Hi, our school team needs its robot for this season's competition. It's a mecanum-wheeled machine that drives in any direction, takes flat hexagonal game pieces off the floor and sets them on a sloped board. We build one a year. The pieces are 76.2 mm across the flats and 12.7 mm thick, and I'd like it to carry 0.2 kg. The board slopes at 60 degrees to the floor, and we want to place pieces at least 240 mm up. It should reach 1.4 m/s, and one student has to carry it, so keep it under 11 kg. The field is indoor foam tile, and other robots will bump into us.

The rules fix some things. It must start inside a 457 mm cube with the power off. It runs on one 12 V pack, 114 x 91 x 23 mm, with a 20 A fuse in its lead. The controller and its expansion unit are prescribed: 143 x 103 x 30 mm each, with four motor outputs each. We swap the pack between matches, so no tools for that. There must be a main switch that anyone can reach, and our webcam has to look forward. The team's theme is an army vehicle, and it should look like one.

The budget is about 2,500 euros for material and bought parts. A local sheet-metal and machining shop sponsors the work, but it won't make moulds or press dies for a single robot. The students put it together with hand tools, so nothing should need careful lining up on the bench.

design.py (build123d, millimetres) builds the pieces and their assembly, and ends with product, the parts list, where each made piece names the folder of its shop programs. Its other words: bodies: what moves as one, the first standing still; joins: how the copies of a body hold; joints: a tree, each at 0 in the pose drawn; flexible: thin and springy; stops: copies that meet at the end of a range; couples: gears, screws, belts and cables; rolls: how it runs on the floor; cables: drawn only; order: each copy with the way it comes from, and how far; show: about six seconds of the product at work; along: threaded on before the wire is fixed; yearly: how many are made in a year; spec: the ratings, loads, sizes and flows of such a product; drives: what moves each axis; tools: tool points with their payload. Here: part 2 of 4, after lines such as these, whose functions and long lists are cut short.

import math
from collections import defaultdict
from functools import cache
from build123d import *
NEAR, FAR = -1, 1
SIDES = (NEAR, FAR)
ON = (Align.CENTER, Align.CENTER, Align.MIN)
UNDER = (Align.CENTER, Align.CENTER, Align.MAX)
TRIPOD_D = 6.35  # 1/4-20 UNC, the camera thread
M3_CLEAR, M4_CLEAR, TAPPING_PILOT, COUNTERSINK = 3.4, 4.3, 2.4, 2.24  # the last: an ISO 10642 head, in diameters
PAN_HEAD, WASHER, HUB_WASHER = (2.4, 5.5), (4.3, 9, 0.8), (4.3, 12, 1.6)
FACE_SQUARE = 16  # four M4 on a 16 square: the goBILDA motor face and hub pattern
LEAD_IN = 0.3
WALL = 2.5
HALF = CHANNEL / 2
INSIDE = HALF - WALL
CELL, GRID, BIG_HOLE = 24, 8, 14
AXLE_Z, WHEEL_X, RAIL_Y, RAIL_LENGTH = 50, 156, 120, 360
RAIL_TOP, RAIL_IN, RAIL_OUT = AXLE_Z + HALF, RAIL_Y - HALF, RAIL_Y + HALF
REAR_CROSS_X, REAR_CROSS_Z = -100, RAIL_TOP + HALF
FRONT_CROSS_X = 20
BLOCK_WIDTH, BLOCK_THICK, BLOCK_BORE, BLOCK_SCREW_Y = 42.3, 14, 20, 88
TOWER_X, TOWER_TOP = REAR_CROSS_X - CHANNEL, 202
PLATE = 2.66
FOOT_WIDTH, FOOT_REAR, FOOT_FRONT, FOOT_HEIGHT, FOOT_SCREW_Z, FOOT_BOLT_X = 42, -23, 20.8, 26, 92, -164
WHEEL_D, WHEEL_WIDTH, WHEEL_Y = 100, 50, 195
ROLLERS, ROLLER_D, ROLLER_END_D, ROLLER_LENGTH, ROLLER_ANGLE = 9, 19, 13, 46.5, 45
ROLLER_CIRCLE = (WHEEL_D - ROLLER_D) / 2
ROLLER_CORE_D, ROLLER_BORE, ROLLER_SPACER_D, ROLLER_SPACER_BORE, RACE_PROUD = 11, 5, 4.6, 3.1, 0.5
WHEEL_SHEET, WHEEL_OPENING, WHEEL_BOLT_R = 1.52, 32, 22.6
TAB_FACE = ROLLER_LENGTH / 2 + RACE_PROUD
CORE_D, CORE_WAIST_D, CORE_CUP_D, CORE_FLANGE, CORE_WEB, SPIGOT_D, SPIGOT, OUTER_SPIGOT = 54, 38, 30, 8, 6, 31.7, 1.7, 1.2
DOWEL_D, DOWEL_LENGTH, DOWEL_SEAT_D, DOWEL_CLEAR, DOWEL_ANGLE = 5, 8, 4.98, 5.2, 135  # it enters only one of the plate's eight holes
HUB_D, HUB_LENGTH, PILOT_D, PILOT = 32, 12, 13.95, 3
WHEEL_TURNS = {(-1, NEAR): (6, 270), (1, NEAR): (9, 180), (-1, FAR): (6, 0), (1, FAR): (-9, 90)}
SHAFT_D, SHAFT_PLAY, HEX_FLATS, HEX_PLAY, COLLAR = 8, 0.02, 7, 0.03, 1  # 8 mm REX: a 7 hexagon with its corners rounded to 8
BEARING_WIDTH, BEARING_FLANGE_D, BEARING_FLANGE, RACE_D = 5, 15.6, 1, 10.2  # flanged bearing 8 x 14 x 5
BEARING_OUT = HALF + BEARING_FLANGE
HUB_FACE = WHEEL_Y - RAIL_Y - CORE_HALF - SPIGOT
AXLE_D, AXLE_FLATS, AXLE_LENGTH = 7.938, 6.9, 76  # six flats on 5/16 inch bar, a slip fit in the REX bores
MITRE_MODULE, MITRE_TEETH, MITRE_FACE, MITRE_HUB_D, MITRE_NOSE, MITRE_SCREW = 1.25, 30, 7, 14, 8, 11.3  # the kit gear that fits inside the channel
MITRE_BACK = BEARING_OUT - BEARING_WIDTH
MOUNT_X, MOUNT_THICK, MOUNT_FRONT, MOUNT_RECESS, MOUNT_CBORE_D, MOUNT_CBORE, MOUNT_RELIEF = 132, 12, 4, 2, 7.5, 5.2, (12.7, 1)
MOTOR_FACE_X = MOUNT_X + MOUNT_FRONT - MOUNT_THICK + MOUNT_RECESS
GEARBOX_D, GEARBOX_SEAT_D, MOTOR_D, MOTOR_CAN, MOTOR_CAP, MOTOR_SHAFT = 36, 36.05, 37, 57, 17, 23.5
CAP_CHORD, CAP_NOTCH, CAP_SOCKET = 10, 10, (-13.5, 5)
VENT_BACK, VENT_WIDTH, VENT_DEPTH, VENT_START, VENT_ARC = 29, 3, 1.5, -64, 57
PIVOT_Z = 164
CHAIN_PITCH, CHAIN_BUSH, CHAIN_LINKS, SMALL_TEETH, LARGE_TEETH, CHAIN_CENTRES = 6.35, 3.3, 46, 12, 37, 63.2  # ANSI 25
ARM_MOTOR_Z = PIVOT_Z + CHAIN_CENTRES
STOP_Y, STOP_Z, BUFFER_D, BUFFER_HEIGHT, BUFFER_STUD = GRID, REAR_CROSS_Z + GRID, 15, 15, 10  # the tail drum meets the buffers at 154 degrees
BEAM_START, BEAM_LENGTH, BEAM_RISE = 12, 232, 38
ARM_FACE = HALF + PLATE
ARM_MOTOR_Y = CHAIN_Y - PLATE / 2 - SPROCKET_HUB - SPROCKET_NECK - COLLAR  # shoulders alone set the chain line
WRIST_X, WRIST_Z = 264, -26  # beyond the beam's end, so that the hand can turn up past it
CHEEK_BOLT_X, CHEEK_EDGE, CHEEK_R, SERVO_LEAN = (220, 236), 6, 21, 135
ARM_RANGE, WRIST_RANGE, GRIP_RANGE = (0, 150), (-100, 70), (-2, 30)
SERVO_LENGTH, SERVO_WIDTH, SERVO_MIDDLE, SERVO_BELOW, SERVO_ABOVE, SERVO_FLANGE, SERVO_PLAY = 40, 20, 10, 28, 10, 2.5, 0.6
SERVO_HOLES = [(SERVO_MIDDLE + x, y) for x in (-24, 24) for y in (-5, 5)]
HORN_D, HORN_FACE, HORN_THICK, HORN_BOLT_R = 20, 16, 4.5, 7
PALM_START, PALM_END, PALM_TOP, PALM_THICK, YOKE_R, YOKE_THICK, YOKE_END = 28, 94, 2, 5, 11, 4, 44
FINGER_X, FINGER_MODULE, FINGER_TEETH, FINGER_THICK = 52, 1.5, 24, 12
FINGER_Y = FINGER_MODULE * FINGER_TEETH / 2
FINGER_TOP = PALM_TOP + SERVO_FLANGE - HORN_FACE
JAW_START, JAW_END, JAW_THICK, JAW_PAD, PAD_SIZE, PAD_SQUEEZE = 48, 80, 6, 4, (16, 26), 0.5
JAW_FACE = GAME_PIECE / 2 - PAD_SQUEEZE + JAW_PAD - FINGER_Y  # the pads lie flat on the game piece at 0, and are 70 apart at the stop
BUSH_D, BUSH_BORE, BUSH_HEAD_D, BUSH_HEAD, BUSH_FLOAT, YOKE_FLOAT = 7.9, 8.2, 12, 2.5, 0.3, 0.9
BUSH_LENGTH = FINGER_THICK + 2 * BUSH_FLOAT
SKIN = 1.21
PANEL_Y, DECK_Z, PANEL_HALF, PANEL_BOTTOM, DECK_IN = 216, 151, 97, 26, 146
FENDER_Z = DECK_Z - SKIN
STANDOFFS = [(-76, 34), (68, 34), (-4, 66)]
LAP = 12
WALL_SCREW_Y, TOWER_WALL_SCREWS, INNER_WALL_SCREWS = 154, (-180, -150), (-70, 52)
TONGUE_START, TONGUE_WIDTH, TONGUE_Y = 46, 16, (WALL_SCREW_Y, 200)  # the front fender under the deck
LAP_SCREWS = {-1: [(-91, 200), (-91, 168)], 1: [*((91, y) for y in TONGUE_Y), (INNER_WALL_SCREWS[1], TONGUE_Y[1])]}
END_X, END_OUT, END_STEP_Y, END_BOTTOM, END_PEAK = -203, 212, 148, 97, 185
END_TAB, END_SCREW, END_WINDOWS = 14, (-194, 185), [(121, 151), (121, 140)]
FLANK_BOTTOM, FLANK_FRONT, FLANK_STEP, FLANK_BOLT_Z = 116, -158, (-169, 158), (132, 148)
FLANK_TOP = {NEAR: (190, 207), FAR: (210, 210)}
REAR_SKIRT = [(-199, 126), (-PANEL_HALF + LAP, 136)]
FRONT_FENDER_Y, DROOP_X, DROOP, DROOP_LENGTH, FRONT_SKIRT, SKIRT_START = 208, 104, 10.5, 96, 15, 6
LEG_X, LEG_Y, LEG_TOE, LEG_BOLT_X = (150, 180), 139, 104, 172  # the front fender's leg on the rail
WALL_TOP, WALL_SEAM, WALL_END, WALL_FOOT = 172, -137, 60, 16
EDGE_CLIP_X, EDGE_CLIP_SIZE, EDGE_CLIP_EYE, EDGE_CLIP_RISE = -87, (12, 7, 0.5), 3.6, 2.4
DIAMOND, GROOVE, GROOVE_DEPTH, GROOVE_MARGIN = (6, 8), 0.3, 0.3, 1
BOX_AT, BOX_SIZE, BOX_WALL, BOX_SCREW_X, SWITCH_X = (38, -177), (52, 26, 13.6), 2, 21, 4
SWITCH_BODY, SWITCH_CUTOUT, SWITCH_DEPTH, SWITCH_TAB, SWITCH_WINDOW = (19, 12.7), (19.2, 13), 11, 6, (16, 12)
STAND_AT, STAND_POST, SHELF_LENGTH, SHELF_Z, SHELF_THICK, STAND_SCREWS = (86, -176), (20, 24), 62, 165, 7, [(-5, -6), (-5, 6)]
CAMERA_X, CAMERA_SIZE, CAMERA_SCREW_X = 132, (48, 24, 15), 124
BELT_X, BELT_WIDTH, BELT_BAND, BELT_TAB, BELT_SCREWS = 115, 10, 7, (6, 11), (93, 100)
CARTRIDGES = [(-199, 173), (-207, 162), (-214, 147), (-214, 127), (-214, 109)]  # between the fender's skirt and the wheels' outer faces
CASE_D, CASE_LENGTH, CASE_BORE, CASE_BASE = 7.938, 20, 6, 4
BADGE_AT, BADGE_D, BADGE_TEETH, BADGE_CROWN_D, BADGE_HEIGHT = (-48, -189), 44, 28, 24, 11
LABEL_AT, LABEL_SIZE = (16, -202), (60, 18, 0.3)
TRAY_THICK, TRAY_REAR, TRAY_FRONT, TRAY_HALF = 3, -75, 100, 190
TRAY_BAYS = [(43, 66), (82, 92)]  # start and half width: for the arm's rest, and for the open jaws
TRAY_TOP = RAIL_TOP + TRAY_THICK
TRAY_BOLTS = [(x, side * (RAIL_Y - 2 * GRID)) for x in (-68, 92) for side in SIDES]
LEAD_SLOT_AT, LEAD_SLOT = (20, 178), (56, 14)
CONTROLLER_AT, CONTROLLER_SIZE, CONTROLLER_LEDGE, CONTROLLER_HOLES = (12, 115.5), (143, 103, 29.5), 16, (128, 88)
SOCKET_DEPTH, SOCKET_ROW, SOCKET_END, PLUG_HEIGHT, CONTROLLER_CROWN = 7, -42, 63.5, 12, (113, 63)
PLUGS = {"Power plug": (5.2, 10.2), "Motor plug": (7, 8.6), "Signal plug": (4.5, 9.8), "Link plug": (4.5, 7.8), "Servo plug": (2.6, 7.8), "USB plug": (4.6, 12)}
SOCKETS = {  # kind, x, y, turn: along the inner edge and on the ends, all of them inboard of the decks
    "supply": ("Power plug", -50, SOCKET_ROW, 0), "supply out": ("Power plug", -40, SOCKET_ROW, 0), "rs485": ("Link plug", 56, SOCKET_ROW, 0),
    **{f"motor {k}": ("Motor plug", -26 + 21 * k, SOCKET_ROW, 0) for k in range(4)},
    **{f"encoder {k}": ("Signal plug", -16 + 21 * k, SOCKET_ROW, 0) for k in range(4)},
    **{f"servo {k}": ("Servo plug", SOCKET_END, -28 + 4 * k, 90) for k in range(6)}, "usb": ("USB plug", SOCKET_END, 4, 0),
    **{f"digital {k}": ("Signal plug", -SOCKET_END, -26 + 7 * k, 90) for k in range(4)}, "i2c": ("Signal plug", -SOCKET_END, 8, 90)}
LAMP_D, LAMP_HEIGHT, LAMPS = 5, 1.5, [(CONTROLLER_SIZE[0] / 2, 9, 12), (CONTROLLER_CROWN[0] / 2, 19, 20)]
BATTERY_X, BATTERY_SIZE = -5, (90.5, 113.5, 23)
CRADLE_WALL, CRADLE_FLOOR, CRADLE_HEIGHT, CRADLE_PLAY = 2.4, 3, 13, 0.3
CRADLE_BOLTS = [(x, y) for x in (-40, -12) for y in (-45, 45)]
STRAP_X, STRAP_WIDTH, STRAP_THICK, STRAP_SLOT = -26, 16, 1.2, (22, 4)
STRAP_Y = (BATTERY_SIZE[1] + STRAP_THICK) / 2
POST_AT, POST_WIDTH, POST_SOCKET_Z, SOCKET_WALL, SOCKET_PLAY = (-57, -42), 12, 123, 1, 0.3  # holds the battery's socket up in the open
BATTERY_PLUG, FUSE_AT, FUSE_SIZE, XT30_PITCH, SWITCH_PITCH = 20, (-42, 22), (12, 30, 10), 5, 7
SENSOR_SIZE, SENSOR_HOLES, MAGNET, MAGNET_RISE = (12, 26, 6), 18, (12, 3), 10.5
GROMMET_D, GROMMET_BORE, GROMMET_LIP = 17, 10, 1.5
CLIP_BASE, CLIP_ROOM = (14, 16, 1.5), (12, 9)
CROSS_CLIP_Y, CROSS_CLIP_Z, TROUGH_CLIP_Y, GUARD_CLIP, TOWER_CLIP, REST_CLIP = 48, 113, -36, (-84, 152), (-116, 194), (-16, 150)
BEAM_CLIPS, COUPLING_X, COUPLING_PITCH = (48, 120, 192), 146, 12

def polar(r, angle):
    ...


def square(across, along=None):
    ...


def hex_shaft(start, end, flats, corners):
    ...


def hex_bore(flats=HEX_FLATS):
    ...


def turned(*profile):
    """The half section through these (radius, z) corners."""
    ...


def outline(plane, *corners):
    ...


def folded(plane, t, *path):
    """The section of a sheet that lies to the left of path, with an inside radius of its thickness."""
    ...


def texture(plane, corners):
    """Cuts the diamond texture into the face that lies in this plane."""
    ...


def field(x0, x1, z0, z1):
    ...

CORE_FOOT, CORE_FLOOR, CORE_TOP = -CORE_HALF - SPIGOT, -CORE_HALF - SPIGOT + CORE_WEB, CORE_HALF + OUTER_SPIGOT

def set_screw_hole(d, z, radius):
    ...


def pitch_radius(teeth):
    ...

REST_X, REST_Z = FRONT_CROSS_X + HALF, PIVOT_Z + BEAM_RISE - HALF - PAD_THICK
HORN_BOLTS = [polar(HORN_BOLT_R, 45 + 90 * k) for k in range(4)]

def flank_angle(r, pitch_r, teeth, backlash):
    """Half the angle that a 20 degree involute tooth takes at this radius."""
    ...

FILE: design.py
def make_pivot_bush():
    with BuildPart() as part:
        revolve(turned((M4_CLEAR / 2, 0), (BUSH_D / 2 - LEAD_IN, 0), (BUSH_D / 2, LEAD_IN), (BUSH_D / 2, BUSH_LENGTH), (BUSH_HEAD_D / 2, BUSH_LENGTH),
                       (BUSH_HEAD_D / 2, BUSH_LENGTH + BUSH_HEAD), (M4_CLEAR / 2, BUSH_LENGTH + BUSH_HEAD)), Axis.Z)
    return part.part


# ---------------------------------------------------------------- panels: drawn for the near side about the frame's middle
DROOP_FRAME = Pos(DROOP_X, 0, FENDER_Z) * Rot(0, DROOP, 0)


def textured_fields(name, side):
    """The plane of each textured face, looking outward, with the field's corners."""
    edge, tab, rim = END_X + 4 * SKIN, FENDER_Z - 5 * SKIN, GROOVE_MARGIN
    skirt = [(REAR_SKIRT[0][0] + rim, REAR_SKIRT[0][1] + rim), (-PANEL_HALF, REAR_SKIRT[1][1]), *field(END_X + rim, rim - PANEL_HALF, 0, FENDER_Z - 2 * SKIN)[2:]]
    face = [*field(RAIL_IN + 2 * SKIN, END_OUT, END_BOTTOM, tab)[:3], (END_STEP_Y - rim, tab - rim),
            (END_STEP_Y - rim, WALL_TOP - rim), (RAIL_IN + 2 * SKIN + rim, END_PEAK - 2 * rim)]
    flank = [(edge, FLANK_BOTTOM + rim), (FLANK_STEP[0] - rim, FLANK_BOTTOM + rim), (FLANK_STEP[0] - rim, FLANK_TOP[side][1] - 2 * rim), (edge, FLANK_TOP[side][0] - rim)]
    return {"side panel": [(Plane.XZ.offset(PANEL_Y), field(-PANEL_HALF, PANEL_HALF, PANEL_BOTTOM, DECK_Z - 2 * SKIN))],
            "rear fender": [(Plane.XZ.offset(PANEL_Y - SKIN), skirt)],
            "front fender": [(Plane(DROOP_FRAME * Plane.XZ.offset(FRONT_FENDER_Y).location), field(SKIRT_START, DROOP_LENGTH, -FRONT_SKIRT, -2 * PLATE))],
            "tower wall": [(Plane.XZ.offset(RAIL_OUT + SKIN), field(END_X + SKIN, WALL_SEAM, FENDER_Z + 2 * SKIN, WALL_TOP))],
            "inner wall": [(Plane.XZ.offset(RAIL_OUT + SKIN), field(WALL_SEAM, WALL_END, DECK_Z + 2 * SKIN, WALL_TOP))],
            "end panel": [(Plane((END_X, 0, 0), x_dir=(0, -1, 0), z_dir=(-1, 0, 0)), face),
                          (Plane((0, SKIN - RAIL_IN, 0), x_dir=(-1, 0, 0), z_dir=(0, 1, 0)), [(-x, z) for x, z in flank])]}[name]


def through(plane, d, *centres):
    with BuildSketch(plane) as holes:
        with Locations(*centres):
            Circle(d / 2)
    extrude(holes.sketch, amount=3 * SKIN, both=True, mode=Mode.SUBTRACT)


def finish_panel(name, side):
    for plane, corners in textured_fields(name, side):
        texture(plane, corners)
    if side == FAR:
        mirror(about=Plane.XZ, mode=Mode.REPLACE)


DECK_SCREWS = [BADGE_AT, *((BOX_AT[0] + way * BOX_SCREW_X, BOX_AT[1]) for way in SIDES), *((STAND_AT[0] + x, STAND_AT[1] + y) for x, y in STAND_SCREWS)]


def side_panel(side):
    deck = Plane.XY.offset(DECK_Z)
    with BuildPart() as part:
        extrude(folded(Plane.YZ, SKIN, (-DECK_IN, DECK_Z), (-PANEL_Y, DECK_Z), (-PANEL_Y, PANEL_BOTTOM)), amount=PANEL_HALF, both=True)
        fillet(part.edges().filter_by(Axis.Y).group_by(Axis.Z)[0], 2)
        through(Plane.XZ.offset(PANEL_Y), 4.5, *STANDOFFS)
        through(deck, M3_CLEAR, *[(x, -y) for end in SIDES for x, y in LAP_SCREWS[end]], *[(x, -WALL_SCREW_Y) for x in INNER_WALL_SCREWS])
        if side == NEAR:
            through(deck, M3_CLEAR, *DECK_SCREWS)
            with BuildSketch(deck):
                with Locations((BOX_AT[0] + SWITCH_X, BOX_AT[1])):
                    RectangleRounded(*SWITCH_WINDOW, 3)
            extrude(amount=-SKIN, mode=Mode.SUBTRACT)
        finish_panel("side panel", side)
    return part.part


def rear_fender(side):
    deck = Plane.XY.offset(FENDER_Z)
    (x0, z0), (x1, z1) = REAR_SKIRT
    with BuildPart() as part:
        extrude(folded(Plane.YZ.offset(END_X), SKIN, (-END_STEP_Y - 0.5, FENDER_Z), (SKIN - PANEL_Y, FENDER_Z), (SKIN - PANEL_Y, z0 - 1)), amount=x1 - END_X, dir=(1, 0, 0))
        extrude(outline(Plane.XZ, (END_X, FENDER_Z - 3 * SKIN), (END_X, z0 - 1), (x1, z0 - 1), (x1, z1), (x0, z0)), amount=PANEL_Y, dir=(0, -1, 0), mode=Mode.SUBTRACT)
        through(deck, M3_CLEAR, *[(x, -y) for x, y in (*LAP_SCREWS[-1], END_SCREW)], *[(x, -WALL_SCREW_Y) for x in TOWER_WALL_SCREWS])
        finish_panel("rear fender", side)
    return part.part


def front_fender(side):
    """Of plate, with two tongues that reach back under the deck, and a leg that is bolted to the rail."""
    deck = Plane.XY.offset(FENDER_Z)
    tip = Vector(DROOP_X, FENDER_Z) + polar(DROOP_LENGTH, -DROOP)
    with BuildPart() as part:
        extrude(folded(Plane.XZ.offset(DECK_IN), PLATE, tip, (DROOP_X, FENDER_Z), (PANEL_HALF - LAP, FENDER_Z)), amount=FRONT_FENDER_Y - 3 * PLATE - DECK_IN, dir=(0, -1, 0))
        extrude(folded(Plane(DROOP_FRAME * Plane.YZ.offset(SKIRT_START).location), PLATE, (-DECK_IN, 0), (-FRONT_FENDER_Y, 0), (-FRONT_FENDER_Y, -FRONT_SKIRT)),
                amount=DROOP_LENGTH - SKIRT_START, dir=Plane(DROOP_FRAME).x_dir)
        with BuildSketch(deck):
            with Locations(*[(TONGUE_START, -y) for y in TONGUE_Y]):
                RectangleRounded(PANEL_HALF - TONGUE_START, TONGUE_WIDTH, 3, align=(Align.MIN, Align.CENTER))
        extrude(amount=-PLATE)
        hip, ankle, width = LEG_X[0] - DROOP_X, RAIL_TOP + 3 * PLATE, LEG_X[1] - LEG_X[0]
        extrude(folded(Plane(DROOP_FRAME * Plane.YZ.offset(hip).location), PLATE, (-LEG_Y, -3 * PLATE), (-LEG_Y, 0), (-DECK_IN, 0)), amount=width, dir=Plane(DROOP_FRAME).x_dir)
        top = [(DROOP_FRAME * Pos(x, 0, -3 * PLATE)).position for x in (hip + width, hip)]
        extrude(outline(Plane.XZ.offset(LEG_Y), *[(x, ankle) for x in LEG_X], *[(p.X, p.Z) for p in top]), amount=PLATE, dir=(0, -1, 0))
        extrude(folded(Plane.YZ.offset(LEG_X[0]), PLATE, (-LEG_Y - PLATE, ankle), (-LEG_Y - PLATE, RAIL_TOP), (-LEG_TOE, RAIL_TOP)), amount=width, dir=(1, 0, 0))
        through(Plane.XY.offset(RAIL_TOP), 4.5, *[(LEG_BOLT_X, way * GRID - RAIL_Y) for way in SIDES])
        through(deck, M3_CLEAR, *[(x, -y) for x, y in LAP_SCREWS[1]], (INNER_WALL_SCREWS[1], -WALL_SCREW_Y))
        finish_panel("front fender", side)
    return part.part


def upstand(name, side, x0, x1, deck_z, foot_screws, tower_screw):
    with BuildPart() as part:
        extrude(folded(Plane.YZ.offset(x0), SKIN, (-RAIL_OUT - WALL_FOOT, deck_z), (-RAIL_OUT, deck_z), (-RAIL_OUT, WALL_TOP)), amount=x1 - x0, dir=(1, 0, 0))
        through(Plane.XY.offset(deck_z), M3_CLEAR, *[(x, -WALL_SCREW_Y) for x in foot_screws])
        through(Plane.XZ.offset(RAIL_OUT), M3_CLEAR, (TOWER_X + tower_screw * 2 * GRID, PIVOT_Z))
        finish_panel(name, side)
    return part.part


def tower_wall(side):
    return upstand("tower wall", side, END_X + SKIN + 0.2, WALL_SEAM - 0.3, FENDER_Z, TOWER_WALL_SCREWS, -1)


def inner_wall(side):
    return upstand("inner wall", side, WALL_SEAM + 0.3, WALL_END, DECK_Z, INNER_WALL_SCREWS, 1)


def end_panel(side):
    """The rear face, with a flank folded to the tower and a tab folded under the fender."""
    inner, tab_z, relief = RAIL_IN - SKIN, FENDER_Z - SKIN, 3 * SKIN
    face, flank = Plane.YZ.offset(END_X), Plane.XZ.offset(inner)
    with BuildPart() as part:
        extrude(outline(face, (-END_OUT, END_BOTTOM), (-inner - relief, END_BOTTOM), (-inner - relief, END_PEAK), (-END_STEP_Y, WALL_TOP),
                        (-END_STEP_Y, tab_z - relief), (-END_OUT, tab_z - relief)), amount=SKIN, dir=(1, 0, 0))
        extrude(folded(Plane.XY.offset(FLANK_BOTTOM), SKIN, (END_X + 2 * relief, -inner), (END_X, -inner), (END_X, -inner - 2 * relief)),
                amount=END_PEAK - 2 - FLANK_BOTTOM, dir=(0, 0, 1))
        extrude(outline(flank, (END_X + relief, FLANK_BOTTOM), (FLANK_FRONT, FLANK_BOTTOM), (FLANK_FRONT, FLANK_STEP[1]), FLANK_STEP,
                        (FLANK_STEP[0], FLANK_TOP[side][1]), (END_X + relief, FLANK_TOP[side][0])), amount=SKIN, dir=(0, -1, 0))
        extrude(folded(Plane.XZ.offset(END_OUT), SKIN, (END_X + END_TAB, tab_z), (END_X, tab_z), (END_X, tab_z - 2 * relief)),
                amount=END_OUT - END_STEP_Y - 2, dir=(0, 1, 0))
        through(flank, 4.5, *[(TOWER_X - 2 * GRID, z) for z in FLANK_BOLT_Z])
        through(Plane.XY.offset(tab_z), M3_CLEAR, (END_SCREW[0], -END_SCREW[1]))
        with BuildSketch(face):
            with Locations(*[(-y, z) for y, z in END_WINDOWS]):
                RectangleRounded(12, 4, 1)
        extrude(amount=SKIN, mode=Mode.SUBTRACT)
        finish_panel("end panel", side)
    return part.part


def make_side_panel_near():
    return side_panel(NEAR)


def make_side_panel_far():
    return side_panel(FAR)


def make_rear_fender_near():
    return rear_fender(NEAR)


def make_rear_fender_far():
    return rear_fender(FAR)


def make_front_fender_near():
    return front_fender(NEAR)


def make_front_fender_far():
    return front_fender(FAR)


def make_tower_wall_near():
    return tower_wall(NEAR)


def make_tower_wall_far():
    return tower_wall(FAR)


def make_inner_wall_near():
    return inner_wall(NEAR)


def make_inner_wall_far():
    return inner_wall(FAR)


def make_end_panel_near():
    return end_panel(NEAR)


def make_end_panel_far():
    return end_panel(FAR)


# ---------------------------------------------------------------- deck fittings
def make_switch_box():
    length, width, height = BOX_SIZE
    with BuildPart() as part:
        Box(*BOX_SIZE, align=ON)
        fillet(part.edges().filter_by(Axis.Z), 2)
        Box(2 * BOX_SCREW_X - 7, width - 2 * BOX_WALL, height - BOX_WALL, align=ON, mode=Mode.SUBTRACT)
        with Locations((SWITCH_X, 0)):
            Box(*SWITCH_CUTOUT, height, align=ON, mode=Mode.SUBTRACT)
        with Locations(*[(way * BOX_SCREW_X, 0) for way in SIDES]):
            Hole(TAPPING_PILOT / 2, 10)
    return part.part


def make_camera_stand():
    length, width = STAND_POST
    rise = SHELF_Z - DECK_Z
    with BuildPart() as part:
        extrude(outline(Plane.XZ, (-length / 2, 0), (length / 2, 0), (length / 2, rise), (SHELF_LENGTH - length / 2, rise),
                        (SHELF_LENGTH - length / 2, rise + SHELF_THICK), (-length / 2 + 4, rise + SHELF_THICK), (-length / 2, rise)), amount=width / 2, both=True)
        with Locations(*STAND_SCREWS):
            Hole(TAPPING_PILOT / 2, 10)
        with Locations((CAMERA_SCREW_X - STAND_AT[0], 0)):
            Hole(6.6 / 2)
        with Locations(*[Plane((x - STAND_AT[0], -width / 2, rise + SHELF_THICK / 2), z_dir=(0, -1, 0)) for x in BELT_SCREWS]):
            Hole(TAPPING_PILOT / 2, 9)
    return part.part


BELT_ROOT = Vector(BELT_X, STAND_AT[1] - STAND_POST[1] / 2, SHELF_Z + SHELF_THICK / 2)


def make_cartridge_belt():
    """A dummy belt: five loops on a stiff band, and a tab that is screwed to the camera stand."""
    loops = [(y - BELT_ROOT.Y, z - BELT_ROOT.Z) for y, z in CARTRIDGES]
    with BuildPart() as part:
        with Locations((BELT_WIDTH / 2, 0, 0)):
            Box(BELT_X - BELT_SCREWS[0] + BELT_WIDTH, *BELT_TAB, align=(Align.MAX, Align.MAX, Align.CENTER))
        with BuildSketch(Plane.YZ):
            for a, b in zip([(-BELT_TAB[0] * 0.7, 1), *loops], loops):
                SlotCenterPoint((Vector(a) + Vector(b)) / 2, b, BELT_BAND)
            with Locations(*loops):
                Circle(CASE_D / 2 + 1.5)
                Circle(CASE_D / 2 + 0.1, mode=Mode.SUBTRACT)
        extrude(amount=BELT_WIDTH / 2, both=True)
        with Locations(*[Plane((x - BELT_X, 0, 0), z_dir=(0, -1, 0)) for x in BELT_SCREWS]):
            Hole(M3_CLEAR / 2, BELT_TAB[0])
    return part.part


CASE_GROOVE = (CASE_D - 1.2, 1, 1.3)  # diameter, distance from the base, width


def make_cartridge_case():
    d, start, width = CASE_GROOVE
    with BuildPart() as part:
        revolve(turned((0, 0), (CASE_D / 2, 0), (CASE_D / 2, start), (d / 2, start), (d / 2, start + width), (CASE_D / 2, start + width),
                       (CASE_D / 2, CASE_LENGTH), (CASE_BORE / 2, CASE_LENGTH), (CASE_BORE / 2, CASE_BASE), (0, CASE_BASE)), Axis.Z)
    return part.part


def make_deck_badge():
    with BuildPart() as part:
        revolve(turned((0, 0), (BADGE_D / 2 - 5, 0), (BADGE_D / 2 - 5, 5), (BADGE_CROWN_D / 2 + 2, 7), (BADGE_CROWN_D / 2 - 2, BADGE_HEIGHT - 1),
                       (0, BADGE_HEIGHT + 1)), Axis.Z)
        with BuildSketch(Plane.XY.offset(1.5)):
            Circle(BADGE_D / 2)
            with PolarLocations(BADGE_D / 2, BADGE_TEETH):
                Circle(1.6, mode=Mode.SUBTRACT)
        extrude(amount=3)
        with PolarLocations(BADGE_CROWN_D / 2 - 1, 8):
            with Locations((0, 0, BADGE_HEIGHT - 3)):
                Sphere(2.5)
        Hole(TAPPING_PILOT / 2, 9.5)
    return part.part


# ---------------------------------------------------------------- electrics
CONTROLLER_BOLTS = {side: [(CONTROLLER_AT[0] + x, side * CONTROLLER_AT[1] + y) for x, y in square(*CONTROLLER_HOLES)] for side in SIDES}
TRAY_SMALL_HOLES = [*CONTROLLER_BOLTS[NEAR], *CONTROLLER_BOLTS[FAR], *CRADLE_BOLTS]
TRAY_SLOTS = [(x, side * y, *size) for side in SIDES for (x, y), size in ((LEAD_SLOT_AT, LEAD_SLOT), ((STRAP_X, STRAP_Y), STRAP_SLOT))]


def make_tray():
    (rest_x, rest_y), (jaws_x, jaws_y) = TRAY_BAYS
    half = [(TRAY_REAR, TRAY_HALF), (TRAY_FRONT, TRAY_HALF), (TRAY_FRONT, jaws_y), (jaws_x, jaws_y), (jaws_x, rest_y), (rest_x, rest_y)]
    with BuildPart() as part:
        with BuildSketch() as shape:
            Polygon(*[(x, -y) for x, y in half], *reversed(half), align=None)
            fillet(shape.vertices(), 4)
            for x, y, length, width in TRAY_SLOTS:
                with Locations((x, y)):
                    SlotOverall(length, width, mode=Mode.SUBTRACT)
        extrude(amount=TRAY_THICK)
        with Locations(*TRAY_BOLTS):
            Hole(4.5 / 2)
        with Locations(*TRAY_SMALL_HOLES):
            Hole(M3_CLEAR / 2)
    return part.part


def make_battery_cradle():
    length, width = (v + 2 * CRADLE_PLAY for v in BATTERY_SIZE[:2])
    with BuildPart() as part:
        with BuildSketch():
            RectangleRounded(length + 2 * CRADLE_WALL, width + 2 * CRADLE_WALL, 3 + CRADLE_WALL)
        extrude(amount=CRADLE_HEIGHT)
        with BuildSketch(Plane.XY.offset(CRADLE_FLOOR)):
            RectangleRounded(length, width, 3)
        extrude(amount=CRADLE_HEIGHT, mode=Mode.SUBTRACT)
        with BuildSketch():
            RectangleRounded(length - 24, width - 44, 8)
        extrude(amount=CRADLE_FLOOR, mode=Mode.SUBTRACT)
        with Locations(*[(STRAP_X - BATTERY_X, side * (STRAP_Y + CRADLE_WALL)) for side in SIDES]):
            Box(STRAP_WIDTH + 2, 4 * CRADLE_WALL, CRADLE_HEIGHT, align=ON, mode=Mode.SUBTRACT)
        with Locations(*[(x - BATTERY_X, y, CRADLE_FLOOR) for x, y in CRADLE_BOLTS]):
            CounterSinkHole(M3_CLEAR / 2, COUNTERSINK * 3 / 2, counter_sink_angle=90)
        window = [v + 2 * SOCKET_WALL + SOCKET_PLAY for v in PLUGS["Power plug"]]
        with Locations((POST_AT[0] - BATTERY_X, POST_AT[1])):
            Box(POST_WIDTH, POST_WIDTH, POST_SOCKET_Z - TRAY_TOP + window[1] / 2 + CRADLE_WALL, align=ON)
            with Locations((0, 0, POST_SOCKET_Z - TRAY_TOP)):
                Box(window[0], POST_WIDTH, window[1], mode=Mode.SUBTRACT)
    return part.part


# ---------------------------------------------------------------- bought parts
def ring(bore, outside, width, z=0):
    with BuildPart() as part:
        with Locations((0, 0, z)):
            Cylinder(outside / 2, width, align=ON)
        Hole(bore / 2)
    return part.part


@cache
def screw(standard, d, length):
    with BuildPart() as part:
        if standard == "ISO4026":
            top, key = 0, d / 2
        elif standard == "ISO10642":
            top, key = 0, d / 2 + 0.5
            revolve(turned((0, 0), (COUNTERSINK * d / 2, 0), (0, -COUNTERSINK * d / 2)), Axis.Z)
        elif standard == "ISO4762":
            top, key = d, d - 1 + (d == 3) / 2
            Cylinder((1.5 * d + 1) / 2, top, align=ON)
        else:
            top, head, key = (0.55 * d, 1.9 * d, d / 2 + 0.5) if standard == "ISO7380" else (*PAN_HEAD, None)
            with BuildSketch(Plane.XZ):
                with BuildLine():
                    Polyline((0.4 * d, top), (0, top), (0, 0), (head / 2, 0), (head / 2, 0.15 * top))
                    RadiusArc((head / 2, 0.15 * top), (0.4 * d, top), -head / 2)
                make_face()
            revolve(axis=Axis.Z)
        Cylinder(d / 2, length, align=UNDER)
        with BuildSketch(Plane.XY.offset(top)):
            if key:
                RegularPolygon(key / 2, 6, major_radius=False)
            else:
                Rectangle(0.75 * d, 0.2 * d)
                Rectangle(0.2 * d, 0.75 * d)
        extrude(amount=-(key or d) / 2, mode=Mode.SUBTRACT)
    return part.part


def locknut(d):
    flats, height = {3: (5.5, 4), 4: (7, 5)}[d]
    with BuildPart() as part:
        with BuildSketch():
            RegularPolygon(flats / 2, 6, major_radius=False)
        extrude(amount=0.8 * d)
        Cylinder(0.47 * flats, height, align=ON)
        Hole(d / 2)
    return part.part


def bearing_outer():
    with BuildPart() as part:
        Cylinder(BIG_HOLE / 2, BEARING_WIDTH, align=UNDER)
        Cylinder(BEARING_FLANGE_D / 2, BEARING_FLANGE, align=UNDER)
        chamfer(part.edges().group_by(Axis.Z)[0], 0.2)
        Hole(RACE_D / 2 + 0.2)
    return part.part


def hex_bearing_inner():
    with BuildPart() as part:
        Cylinder(RACE_D / 2, BEARING_WIDTH, align=UNDER)
        hex_bore()
    return part.part


def roller_tread():
    end = ROLLER_LENGTH / 2
    with BuildPart() as part:
        with BuildSketch(Plane.XZ):
            with BuildLine():
                ThreePointArc((ROLLER_END_D / 2, -end), (ROLLER_D / 2, 0), (ROLLER_END_D / 2, end))
                Polyline((ROLLER_END_D / 2, end), (ROLLER_CORE_D / 2, end), (ROLLER_CORE_D / 2, -end), (ROLLER_END_D / 2, -end))
            make_face()
        revolve(axis=Axis.Z)
    return part.part


def rubber_buffer():
    with BuildPart() as part:
        Cylinder(BUFFER_D / 2, BUFFER_HEIGHT, align=ON)
        Cylinder(4 / 2, BUFFER_STUD, align=UNDER)
    return part.part


def gearmotor(gearbox):
    """The face on z = 0; the leads leave by a notch in the encoder cap, toward -y."""
    back = -(gearbox + MOTOR_CAN + MOTOR_CAP)
    with BuildPart() as part:
        revolve(turned((0, -10), (SHAFT_D / 2 + 0.1, -10), (SHAFT_D / 2 + 0.1, 0), (GEARBOX_D / 2, 0), (GEARBOX_D / 2, -gearbox), (GEARBOX_D / 2 - 1, -gearbox),
                       (GEARBOX_D / 2 - 1, -gearbox - 3), (MOTOR_D / 2, -gearbox - 3), (MOTOR_D / 2, back + MOTOR_CAP + 6), (MOTOR_D / 2 - 1, back + MOTOR_CAP + 6),
                       (MOTOR_D / 2 - 1, back + MOTOR_CAP), (MOTOR_D / 2, back + MOTOR_CAP), (MOTOR_D / 2, back + 0.8), (MOTOR_D / 2 - 0.8, back), (0, back)), Axis.Z)
        with Locations((0, -CAP_CHORD, back)):
            Box(MOTOR_D, MOTOR_D, CAP_NOTCH, align=(Align.CENTER, Align.MAX, Align.MIN), mode=Mode.SUBTRACT)
        with Locations(*[(way * CAP_SOCKET[1], CAP_SOCKET[0], back + CAP_NOTCH) for way in SIDES]):
            Box(7, 4.5, 4, align=UNDER)
        with Locations(*[polar(MOTOR_D / 2 - 2.5, a) + Vector(0, 0, back) for a in (35, 215)]):
            Hole(2, 4)
        for turn in (0, 180):
            vent = turned(*[(MOTOR_D / 2 + r * VENT_DEPTH, back + VENT_BACK + z * VENT_WIDTH / 2) for r, z in ((-1, -1), (1, -1), (1, 1), (-1, 1))])
            revolve(vent.rotate(Axis.Z, VENT_START + turn), Axis.Z, VENT_ARC, mode=Mode.SUBTRACT)
        with Locations(*square(FACE_SQUARE)):
            Hole(4 / 2, 8)
    return part.part


def motor_shaft():
    with BuildPart() as part:
        Cylinder(SHAFT_D / 2, 10, align=UNDER)
        Cylinder(RACE_D / 2, COLLAR, align=ON)
        add(hex_shaft(COLLAR, MOTOR_SHAFT, HEX_FLATS - HEX_PLAY, SHAFT_D - SHAFT_PLAY))
    return part.part


def mitre_gear():
    """The apex of the pitch cone at the origin, a tooth and the set screw on +x."""
    m, r = MITRE_MODULE, MITRE_MODULE * MITRE_TEETH / 2
    cone, slant = r * math.sqrt(2), math.sqrt(0.5)
    toe = 1 - MITRE_FACE / cone
    spot = lambda rise, size=1: ((r + rise * slant) * size, (r - rise * slant) * size)
    rises = (-1.25 * m, -0.6 * m, 0, 0.6 * m, 1.2 * m)
    gap = [(rise, (cone + rise) * math.sin(math.radians(180 / MITRE_TEETH * slant - flank_angle(cone + rise, cone, MITRE_TEETH / slant, 0.16)))) for rise in rises]
    sections = [Face(Wire.make_polygon([(spot(rise, size)[0], way * half * size, spot(rise, size)[1]) for way in SIDES for rise, half in gap[::way]]))
                for size in (toe - 0.03, 1.05)]
    with BuildPart() as part:
        floor, back = spot(-1.6 * m, toe), MITRE_BACK - 0.5
        revolve(turned((0, MITRE_NOSE), (MITRE_HUB_D / 2, MITRE_NOSE), (MITRE_HUB_D / 2, floor[1]), floor, spot(m, toe), spot(m),
                       (2 * r - back, back), (RACE_D / 2, back), (RACE_D / 2, MITRE_BACK), (0, MITRE_BACK)), Axis.Z)
        hex_bore()
        with PolarLocations(0, MITRE_TEETH, start_angle=180 / MITRE_TEETH):
            add(Solid.make_loft([s.outer_wire() for s in sections], ruled=True), mode=Mode.SUBTRACT)
        set_screw_hole(3, MITRE_SCREW, MITRE_HUB_D / 2)
    return part.part


def chain_pins():
    """About the pivot, the motor's sprocket above it."""
    big, small = pitch_radius(LARGE_TEETH), pitch_radius(SMALL_TEETH)
    lean = math.degrees(math.asin((big - small) / CHAIN_CENTRES))
    top = Vector(0, CHAIN_CENTRES)
    low = [polar(big, -90 + 360 / LARGE_TEETH * k) for k in range(int((90 + lean) * LARGE_TEETH / 360) + 1)]
    high = [top + polar(small, 90 - 360 / SMALL_TEETH * k) for k in range(int((90 - lean) * SMALL_TEETH / 360), -1, -1)]
    free = CHAIN_LINKS // 2 + 2 - len(low) - len(high)
    right = [*low, *(low[-1] + (high[0] - low[-1]) * (k / free) for k in range(1, free)), *high]
    return right + [Vector(-p.X, p.Y) for p in right[-2:0:-1]]


def chain():
    pins = chain_pins()
    with BuildPart() as part:
        for inner, z in ((0, 1.59), (1, 2.45)):
            with BuildSketch(Plane.XY.offset(z), Plane.XY.offset(-z - 0.76)):
                for a, b in list(zip(pins, pins[1:] + pins[:1]))[inner::2]:
                    SlotCenterPoint((a + b) / 2, b, 5.6 - 0.6 * inner)
            extrude(amount=0.76)
        with Locations(*pins):
            Cylinder(CHAIN_BUSH / 2, 3.18)
            Cylinder(2.3 / 2, 7.4)
    return part.part


def servo_case():
    with BuildPart() as part:
        with Locations((SERVO_MIDDLE, 0, -SERVO_BELOW)):
            Box(SERVO_LENGTH, SERVO_WIDTH, SERVO_BELOW + SERVO_ABOVE, align=ON)
        fillet(part.edges().filter_by(Axis.Z), 1.5)
        with Locations((SERVO_MIDDLE, 0)):
            Box(54, SERVO_WIDTH - 1, SERVO_FLANGE, align=ON)
        with Locations(*SERVO_HOLES):
            Hole(4.2 / 2)
        with Locations((0, 0, SERVO_ABOVE)):
            Hole(6.1 / 2, 6)
    return part.part


def servo_horn():
    under = HORN_FACE - HORN_THICK
    with BuildPart() as part:
        revolve(turned((0, SERVO_ABOVE - 6), (3, SERVO_ABOVE - 6), (3, under), (HORN_D / 2, under), (HORN_D / 2, HORN_FACE), (0, HORN_FACE)), Axis.Z)
        with Locations(*HORN_BOLTS):
            Hole(3 / 2)
    return part.part


def keyed(kind):
    width, length = PLUGS[kind]
    return outline(Plane.XY, (-width / 2, -length / 2), (width / 2, -length / 2), (width / 2, length / 2 - 1), (width / 2 - 1, length / 2), (-width / 2, length / 2))


def plug(kind, length=PLUG_HEIGHT):
    with BuildPart() as part:
        extrude(keyed(kind), amount=length, dir=(0, 0, 1))
    return part.part


def lead_socket(kind):
    """On the end of a lead; its plug stands on z = 0."""
    with BuildPart() as part:
        with Locations((0, 0, SOCKET_DEPTH)):
            Box(*[v + 2 * SOCKET_WALL for v in PLUGS[kind]], PLUG_HEIGHT, align=UNDER)
        extrude(keyed(kind), amount=SOCKET_DEPTH, dir=(0, 0, 1), mode=Mode.SUBTRACT)
    return part.part


@cache
def controller():
    length, width, height = CONTROLLER_SIZE
    with BuildPart() as part:
        with BuildSketch():
            RectangleRounded(length, width, 6)
        extrude(amount=CONTROLLER_LEDGE)
        with BuildSketch():
            RectangleRounded(*CONTROLLER_CROWN, 4)
        extrude(amount=height)
        chamfer(part.edges().group_by(Axis.Z)[-1], 2)
        with Locations(*square(*CONTROLLER_HOLES)):
            Hole(M3_CLEAR / 2)
        for kind, x, y, turn in SOCKETS.values():
            extrude(Pos(x, y, CONTROLLER_LEDGE) * Rot(0, 0, turn) * keyed(kind), amount=SOCKET_DEPTH, dir=(0, 0, -1), mode=Mode.SUBTRACT)
    return part.part


def rounded_block(size, radius):
    with BuildPart() as part:
        Box(*size, align=ON)
        fillet(part.edges(), radius)
    return part.part


def band(plane, width, inside, thick):
    """A closed strap round the rectangle (u0, u1, v0, v1)."""
    u0, u1, v0, v1 = inside
    with BuildPart() as part:
        with BuildSketch(plane):
            with Locations(((u0 + u1) / 2, (v0 + v1) / 2)):
                RectangleRounded(u1 - u0 + 2 * thick, v1 - v0 + 2 * thick, thick)
                Rectangle(u1 - u0, v1 - v0, mode=Mode.SUBTRACT)
        extrude(amount=width / 2, both=True)
    return part.part


def cable_tie():
    length, width = STAND_POST
    with BuildPart() as part:
        add(band(Plane.XY, 3.6, (-length / 2, length / 2, -width / 2, width / 2), 1.1))
        with Locations((length / 2, -width / 2, 0)):
            Box(5, 5, 5.5, align=(Align.MIN, Align.MAX, Align.CENTER))
        with Locations(Location((length / 2 + 2, -width / 2 - 2, 0), (0, 0, -7))):
            Box(130, 1.1, 3.6, align=(Align.MIN, Align.CENTER, Align.CENTER))
    return part.part

def rocker_switch():
    with BuildPart() as part:
        Box(*SWITCH_BODY, SWITCH_DEPTH, align=UNDER)
        Box(21, 15, 2, align=ON)
        end = SWITCH_BODY[0] / 2
        for way in SIDES:
            with Locations((way * end, 0, 0)):
                Box(3.2, 8, SWITCH_DEPTH - 1.5, align=UNDER, mode=Mode.SUBTRACT)
            wing = [(-0.8, 1.5 - SWITCH_DEPTH), (0, 1.5 - SWITCH_DEPTH), (0.6, -BOX_WALL), (0, -BOX_WALL), (0, -0.5), (-0.8, -0.5)]
            extrude(outline(Plane.XZ, *[(way * (end + x), z) for x, z in wing]), amount=3, both=True)
        extrude(outline(Plane.XZ, (-8.3, 2), (8.3, 2), (8.3, 5), (-8.3, 3)), amount=5, both=True)
        with Locations(*[(way * SWITCH_PITCH / 2, 0, -SWITCH_DEPTH) for way in SIDES]):
            Box(0.8, 4.8, SWITCH_TAB, align=UNDER)
    return part.part


def webcam():
    length, width, height = CAMERA_SIZE
    with BuildPart() as part:
        add(rounded_block(CAMERA_SIZE, 5))
        with Locations(Plane((length / 2, 0, height / 2), z_dir=(1, 0, 0))):
            Cylinder(5.5, 6)
            with Locations((0, 0, 3)):
                Hole(4, 1)
        with Locations((CAMERA_SCREW_X - CAMERA_X, 0)):
            Hole(TRIPOD_D / 2, 7)
    return part.part


def home_switch():
    with BuildPart() as part:
        Box(*SENSOR_SIZE, align=ON)
        with Locations(*[(0, way * SENSOR_HOLES / 2) for way in SIDES]):
            Hole(M3_CLEAR / 2)
    return part.part


def grommet():
    half = [(BIG_HOLE / 2, WALL / 2), (GROMMET_D / 2, WALL / 2), (GROMMET_D / 2, WALL / 2 + GROMMET_LIP), (GROMMET_BORE / 2, WALL / 2 + GROMMET_LIP)]
    with BuildPart() as part:
        revolve(turned(*[(r, -z) for r, z in reversed(half)], *half), Axis.Z)
    return part.part


def cable_clip():
    """The leads run along x."""
    (width, height), floor = CLIP_ROOM, CLIP_BASE[2]
    with BuildPart() as part:
        Box(*CLIP_BASE, align=ON)
        add(band(Plane.YZ, 6, (-width / 2, width / 2, floor, floor + height), 1.2))
    return part.part


def edge_clip():
    """It straddles the top of a sheet, with an eye above it for a lead along x."""
    length, leg, t = EDGE_CLIP_SIZE
    with BuildPart() as part:
        with BuildSketch(Plane.YZ):
            with Locations((0, t)):
                Rectangle(SKIN + 2 * t, leg + t, align=(Align.CENTER, Align.MAX))
            with Locations((0, EDGE_CLIP_RISE)):
                Circle(EDGE_CLIP_EYE / 2 + t)
                Circle(EDGE_CLIP_EYE / 2, mode=Mode.SUBTRACT)
            Rectangle(SKIN, leg, align=(Align.CENTER, Align.MAX), mode=Mode.SUBTRACT)
        extrude(amount=length / 2, both=True)
    return part.part


def arm_label():
    with BuildPart() as part:
        Box(*LABEL_SIZE, align=ON)
    return part.part


def disc(d, height):
    with BuildPart() as part:
        Cylinder(d / 2, height, align=ON)
    return part.part


# ---------------------------------------------------------------- layout, in the order of assembly
X, Y, Z = Vector(1, 0, 0), Vector(0, 1, 0), Vector(0, 0, 1)
AWAY = 500
SIDE_NAME, END_NAME = {NEAR: "near", FAR: "far"}, {-1: "rear", 1: "front"}
PLACES, BODIES, JOINS, JOINTS, COUPLES, DRIVES, WHEELS = defaultdict(list), {"frame": []}, [], [], [], [], []
# Set screws and screws in tapped holes go in with medium threadlocker; every nut has a nylon insert
SCREWS = {"Frame screw": ("ISO7380", 4, 10), "Bolt": ("ISO7380", 4, 12), "Foot screw": ("ISO4762", 4, 12), "Cap screw": ("ISO4762", 4, 12),
          "Hub screw": ("ISO4762", 4, 16), "Clamp screw": ("ISO4762", 4, 20), "Shaft screw": ("ISO4762", 4, 8), "Wrist bolt": ("ISO7380", 4, 25),
          "Finger bolt": ("ISO7380", 4, 35), "Drum bolt": ("ISO4762", 4, 60), "Roller bolt": ("ISO4762", 3, 55), "Panel screw": ("ISO7380", 3, 8),
          "Controller screw": ("ISO4762", 3, 25), "Motor screw": ("ISO10642", 4, 10), "Switch screw": ("ISO7380", 3, 14), "Cradle screw": ("ISO10642", 3, 12),
          "Servo screw": ("ISO7380", 3, 14), "Short servo screw": ("ISO7380", 3, 10), "Horn screw": ("ISO7380", 3, 8),
          "Finger screw": ("ISO7380", 3, 16), "Long panel screw": ("ISO7380", 3, 10), "Guard bolt": ("ISO7380", 4, 16), "Sprocket screw": ("ISO7380", 4, 40),
          "Gear set screw": ("ISO4026", 3, 3), "Sprocket set screw": ("ISO4026", 3, 5), "Hub set screw": ("ISO4026", 4, 10),
          "Plate screw": ("ISO4762", 4, 10), "Tapping screw": ("TAPPING", 2.9, 9.5), "Belt screw": ("TAPPING", 2.9, 13), "Dome screw": ("TAPPING", 2.9, 16)}


def aim(at, z, x=None):
    return Plane(at, x_dir=x, z_dir=z).location


def axis_of(at):
    return Plane(at).z_dir


def place(piece, at, body="frame"):
    PLACES[piece].append(at)
    name = f"{piece}-{len(PLACES[piece])}"
    BODIES.setdefault(body, []).append(name)
    return name


def put(names, *moves):
    """A step: the moves lead from the copies' place outward."""
    step = {"put": [names] if isinstance(names, str) else list(names)}
    return [{**step, "path": [list(move) for move in moves]} if moves else step]


def built_aside(name, steps, *moves):
    return [{"group": name, "steps": steps}, *put("@" + name, *moves)]


def driven(piece, seats, body="frame", lift=AWAY, out=None):
    """Screws or nuts that come along their common axis, or so far along it and then sideways."""
    return put([place(piece, at, body) for at in seats], axis_of(seats[0]) * lift, *([out * AWAY] if out else []))


def bolted(piece, nut, seats, grip, body="frame", head=(AWAY, None), tail=(AWAY, None)):
    return driven(piece, seats, body, *head) + driven(nut, [at * Pos(0, 0, -grip) * Rot(180, 0, 0) for at in seats], body, *tail)


def hinge(name, on, at, axis, limits=None, **more):
    JOINTS.append({"name": name, "type": "hinge", "on": on, "moves": name, "at": list(at), "axis": list(axis), **({"range": list(limits)} if limits else {}), **more})


def flanged_bearing(kind, at, body, holder, *moves):
    rings = [place(f"{kind} outer ring", at), place(f"{kind} inner ring", at, body)]
    JOINS.append([rings[0], holder, "press"])
    return put(rings, *moves)


def end_screw(seat, body):
    return driven("Washer", [seat], body) + driven("Shaft screw", [seat * Pos(0, 0, WASHER[2])], body)


def plugged(piece, at, socket, body="frame"):
    name = place(piece, at, body)
    JOINS.append([name, socket, "press"])  # pushed in by hand, and held by sprung contacts or a latch
    return name


def clipped(holder, seats, body="frame"):
    clips = [place("Cable clip", at, body) for at in seats]
    JOINS.extend([clip, holder, "glue"] for clip in clips)
    return clips


def rail_steps(side):
    steps = put(place(f"Rail {SIDE_NAME[side]}", aim((0, side * RAIL_Y, AXLE_Z), -Z, X)))
    steps += driven("Grommet", [aim((end * CELL / 2, side * (RAIL_OUT - WALL / 2), AXLE_Z), Y * side) for end in SIDES])
    steps += put([place("Standoff", aim((x, side * RAIL_OUT, z), Y * side)) for x, z in STANDOFFS], Y * side * AWAY)
    return steps + driven("Frame screw", [aim((x, side * (RAIL_Y + INSIDE), z), -Y * side) for x, z in STANDOFFS])


def front_cross_steps():
    steps = put(place("Front cross member", aim((FRONT_CROSS_X, 0, AXLE_Z), -Z, Y)))
    for side in SIDES:
        steps += put(place("End block", aim((FRONT_CROSS_X, side * RAIL_IN, AXLE_Z), -Y * side, X * side)), Y * side * AWAY)
    for way in SIDES:
        steps += driven("Frame screw", [aim((FRONT_CROSS_X + way * HALF, y, AXLE_Z + z), X * way) for y, z in square(2 * BLOCK_SCREW_Y, 2 * GRID)])
    return steps


def frame_steps():
    steps = front_cross_steps()
    for side in SIDES:
        steps += built_aside(f"{SIDE_NAME[side]} rail", rail_steps(side), Y * side * AWAY)
        steps += driven("Frame screw", [aim((FRONT_CROSS_X + x, side * (RAIL_Y - INSIDE), AXLE_Z + z), Y * side) for x, z in square(4 * GRID)])
    steps += put(place("Rear cross member", aim((REAR_CROSS_X, 0, REAR_CROSS_Z), Z, Y)), Z * AWAY)
    under = lambda x, y: aim((x, y, AXLE_Z + INSIDE), -Z)
    steps += bolted("Bolt", "Locknut", [under(REAR_CROSS_X + x, side * RAIL_Y + y) for side in SIDES for x, y in square(2 * GRID, 4 * GRID)], 2 * WALL)
    for side in SIDES:
        y = side * RAIL_Y
        steps += put(place("Upright foot", Pos(TOWER_X, y, RAIL_TOP)), Z * AWAY)
        steps += bolted("Bolt", "Locknut", [under(FOOT_BOLT_X, y + way * GRID) for way in SIDES], WALL + PLATE)
        steps += put(place("Upright", aim((TOWER_X, y, PIVOT_Z), -X, Z)), Z * AWAY)
        steps += bolted("Bolt", "Locknut", [aim((TOWER_X + INSIDE, y + v, REAR_CROSS_Z + z), -X) for v, z in square(2 * GRID)], 2 * WALL, tail=(12, Z))
        for way in SIDES:
            steps += bolted("Bolt", "Locknut", [aim((TOWER_X, y + way * HALF, FOOT_SCREW_Z), Y * way)], HALF - FOOT_WIDTH / 2 + PLATE,
                            head=(14, Z) if way != side else (AWAY, None), tail=(8, -X))
    steps += driven("Grommet", [aim((TOWER_X, WALL / 2 - RAIL_OUT, PIVOT_Z + CELL), -Y)])
    return steps + driven("Grommet", [aim((TOWER_X + HALF - WALL / 2, -RAIL_Y, PIVOT_Z - CELL), X)])


def controller_at(side):
    return Pos(CONTROLLER_AT[0], side * CONTROLLER_AT[1], TRAY_TOP) * Rot(0, 0, 90 - 90 * side)


def tray_steps():
    steps = put(place("Tray", Pos(0, 0, RAIL_TOP))) + put(place("Battery cradle", Pos(BATTERY_X, 0, TRAY_TOP)), Z * AWAY)
    steps += bolted("Cradle screw", "Small locknut", [Pos(x, y, TRAY_TOP + CRADLE_FLOOR) for x, y in CRADLE_BOLTS], CRADLE_FLOOR + TRAY_THICK)
    socket = place("Battery socket", BATTERY_SOCKET)
    JOINS.append([socket, "Battery cradle-1", "glue"])
    steps += put(socket, Y * AWAY)
    for side, piece in ((NEAR, "Control hub"), (FAR, "Expansion hub")):
        lamps = [place("Status lamp", controller_at(side) * aim(at, X)) for at in LAMPS if side == NEAR]
        steps += put([place(piece, controller_at(side)), *lamps], Z * AWAY)
        steps += bolted("Controller screw", "Small locknut", [Pos(x, y, TRAY_TOP + CONTROLLER_LEDGE) for x, y in CONTROLLER_BOLTS[side]], CONTROLLER_LEDGE + TRAY_THICK)
    steps = built_aside("tray", steps, Z * AWAY) + bolted("Bolt", "Locknut", [aim((x, y, AXLE_Z + INSIDE), -Z) for x, y in TRAY_BOLTS], WALL + TRAY_THICK)
    seats = [(REAR_CROSS_X + HALF, side * CROSS_CLIP_Y) for side in SIDES] + [(REAR_CROSS_X - INSIDE, TROUGH_CLIP_Y)]
    return steps + put(clipped("Rear cross member-1", [aim((x, y, CROSS_CLIP_Z), X, Y) for x, y in seats]), X, Z * AWAY)


def wheel_steps(name, at, hand):
    core = place("Wheel core", at, name)
    steps = put(core)
    for face in (at * Pos(0, 0, WHEEL_WIDTH / 2), at * Rot(180, 0, 0) * Pos(0, 0, WHEEL_WIDTH / 2)):
        dowel = place("Dowel", face * Pos(polar(WHEEL_BOLT_R, DOWEL_ANGLE) + Z * (OUTER_SPIGOT - WHEEL_SHEET - DOWEL_LENGTH)), name)
        JOINS.append([dowel, core, "press"])
        steps += put(dowel, axis_of(face) * AWAY)
        steps += put(place("Wheel plate right" if hand > 0 else "Wheel plate left", face, name), axis_of(face) * AWAY)
        steps += driven("Plate screw", [face * Pos(polar(WHEEL_BOLT_R, 90 * k)) for k in range(4)], name)
    tyres = []
    for k in range(ROLLERS):
        body = f"{name} roller {k + 1}"
        axle = at * Rot(0, 0, 360 / ROLLERS * k) * Pos(ROLLER_CIRCLE, 0, 0) * Rot(-hand * ROLLER_ANGLE, 0, 0)
        tyres.append(place("Roller", axle, body))
        steps += put([tyres[-1], place("Roller core", axle, body), place("Roller spacer", axle, name)], Plane(axle).x_dir * AWAY)
        steps += bolted("Roller bolt", "Small locknut", [axle * Pos(0, 0, TAB_FACE + WHEEL_SHEET)], 2 * (TAB_FACE + WHEEL_SHEET), name)
        hinge(body, name, axle.position, axis_of(axle))
    WHEELS.append([name, *tyres])
    return steps


def drive_motor_at(end, side):
    return aim((end * MOTOR_FACE_X, side * RAIL_Y, AXLE_Z), X * end, Y * end)


def corner_steps(end, side):
    name = f"{SIDE_NAME[side]} {END_NAME[end]} wheel"
    rotor, out, centre = f"{name} motor", Y * side, Vector(end * WHEEL_X, side * RAIL_Y, AXLE_Z)
    turn, quarter = WHEEL_TURNS[end, side]
    axle, face = aim(centre, out, -Z) * Rot(0, 0, turn), drive_motor_at(end, side)
    pinion_at = aim(centre, -X * end, -Z) * Rot(0, 0, 180 / MITRE_TEETH - turn)
    motor = [place("Drive motor", face), place("Drive motor shaft", aim(face.position, X * end, Plane(pinion_at).x_dir), rotor)]
    steps = put(motor) + put(place("Motor mount", face * Pos(0, 0, -MOUNT_RECESS)), X * end * AWAY)
    steps += driven("Cap screw", [face * Pos(x, y, MOUNT_THICK - MOUNT_RECESS - MOUNT_CBORE) for x, y in square(FACE_SQUARE)])
    pinion = place("Mitre gear", pinion_at, rotor)
    on_flat = lambda flat: aim((flat + SCREWS["Gear set screw"][2], 0, MITRE_SCREW), X)
    steps += driven("Pinion spacer", [face * Pos(0, 0, COLLAR)], rotor) + put(pinion, X * end * AWAY) + driven("Gear set screw", [pinion_at * on_flat(SHAFT_FLAT)], rotor)
    steps = built_aside(rotor, steps, -Z * AWAY)
    steps += driven("Foot screw" if end < 0 else "Frame screw", [Pos(end * MOUNT_X, side * RAIL_Y, RAIL_TOP + PLATE * (end < 0))])
    for way in SIDES:
        seats = [aim((end * MOUNT_X, side * RAIL_Y + way * HALF, AXLE_Z + z), Y * way) for z in (-2 * GRID, 2 * GRID)]
        steps += driven("Frame screw", seats, "frame", *((AWAY, None) if way == side else (RAIL_IN, -Z)))
    gear = place("Mitre gear", axle, name)
    steps += put(gear, X * end * AWAY) + put(place("Gear spacer", axle * Pos(0, 0, -MITRE_BACK), name), X * end * AWAY)
    for way in SIDES:
        seat = axle * Rot(90 - 90 * way, 0, 0) * Pos(0, 0, BEARING_OUT)
        steps += flanged_bearing("Axle bearing", seat, name, f"Rail {SIDE_NAME[side]}-1", out * way * 16, -Z * AWAY)
    inner_end = axle * Pos(0, 0, -BEARING_OUT)
    steps += built_aside(f"{name} axle", put(place("Axle", inner_end, name)) + end_screw(inner_end * Rot(180, 0, 0), name), -out * 90, -Z * AWAY)
    steps += put(place("Axle spacer", axle * Pos(0, 0, BEARING_OUT), name), out * AWAY) + put(place("Wheel hub", axle * Pos(0, 0, HUB_FACE), name), out * AWAY)
    outer_end = axle * Pos(0, 0, HUB_FACE + PILOT)
    steps += driven("Hub washer", [outer_end], name) + driven("Bolt", [outer_end * Pos(0, 0, HUB_WASHER[2])], name) + driven("Gear set screw", [axle * on_flat(AXLE_FLATS / 2)], name)
    wheel = axle * Pos(0, 0, WHEEL_Y - RAIL_Y) * Rot(0, 0, quarter)
    hinge(name, "frame", centre, Y)
    hinge(rotor, "frame", centre, X)
    steps += built_aside(name, wheel_steps(name, wheel, end * side), out * AWAY)
    COUPLES.append({"follows": rotor, "drive": name, "ratio": end * side, "between": [pinion, gear]})
    DRIVES.append({"joint": name, "by": motor, "rated": 0.6, "peak": 2.3, "speed": 1870})
    return steps + driven("Hub screw", [wheel * Pos(x, y, CORE_FLOOR) for x, y in square(FACE_SQUARE)], name)


SHAFT_FLAT = (HEX_FLATS - HEX_PLAY) / 2
BATTERY_SOCKET = aim((POST_AT[0], POST_AT[1] + POST_WIDTH / 2 - SOCKET_DEPTH, POST_SOCKET_Z), Y, X)
PIVOT = Vector(TOWER_X, 0, PIVOT_Z)
WRIST = PIVOT + Vector(WRIST_X, 0, WRIST_Z)
BEAM_Z = PIVOT_Z + BEAM_RISE
WRIST_HORN = aim(WRIST - Y * ARM_FACE, -Y, X)
WRIST_SERVO = WRIST_HORN * Rot(0, 0, SERVO_LEAN)
GRIP_SERVO = aim(WRIST + Vector(FINGER_X, -FINGER_Y, PALM_TOP + SERVO_FLANGE), -Z, X)
ARM_MOTOR = aim((TOWER_X, ARM_MOTOR_Y, ARM_MOTOR_Z), Y, -X)
REST = Pos(REST_X, 0, REST_Z)
COUPLINGS = [aim((TOWER_X + COUPLING_X, PLUGS["Servo plug"][0] / 2 + SOCKET_WALL - INSIDE, BEAM_Z + way * COUPLING_PITCH / 2), X, Y) for way in SIDES]
SERVO_DRIVE = {"rated": 0.55, "peak": 1.7, "speed": 250}


def hand_steps():
    steps = put(place("Hand", Pos(WRIST), "wrist"))
    servo = [place("Grip servo", GRIP_SERVO, "wrist"), place("Grip servo horn", GRIP_SERVO, "grip")]
    steps += put(servo, Z * AWAY)
    steps += bolted("Servo screw", "Small locknut", [GRIP_SERVO * Pos(x, y) * Rot(180, 0, 0) for x, y in SERVO_HOLES], SERVO_FLANGE + PALM_THICK, "wrist")
    fingers = []
    for side, piece, body in ((NEAR, "Driven finger", "grip"), (FAR, "Idler finger", "idler finger")):
        at = WRIST + Vector(FINGER_X, side * FINGER_Y, FINGER_TOP)
        fingers.append(place(piece, Pos(at), body))
        pad = place("Jaw pad", aim(at + Vector(JAW_END - PAD_SIZE[0] / 2, side * JAW_FACE, -FINGER_TOP), -Y * side, X), body)
        JOINS.append([pad, fingers[-1], "glue"])
        steps += built_aside(body, put(fingers[-1]) + put(pad, -Y * side * AWAY), -Z * AWAY)
        hinge(body, "wrist", at, Z * side, GRIP_RANGE)
    steps += driven("Finger screw", [GRIP_SERVO * Pos(p.X, p.Y, HORN_FACE + FINGER_THICK) for p in HORN_BOLTS], "grip")
    bush = aim(WRIST + Vector(FINGER_X, FINGER_Y, FINGER_TOP + BUSH_FLOAT), -Z)
    steps += driven("Pivot bush", [bush], "wrist")
    steps += bolted("Finger bolt", "Locknut", [bush * Pos(0, 0, BUSH_LENGTH + BUSH_HEAD)], BUSH_LENGTH + BUSH_HEAD + PALM_TOP - FINGER_TOP - BUSH_FLOAT, "wrist")
    COUPLES.append({"follows": "idler finger", "drive": "grip", "ratio": 1, "between": fingers[::-1]})
    DRIVES.append({"joint": "grip", "by": servo, **SERVO_DRIVE})
    return steps
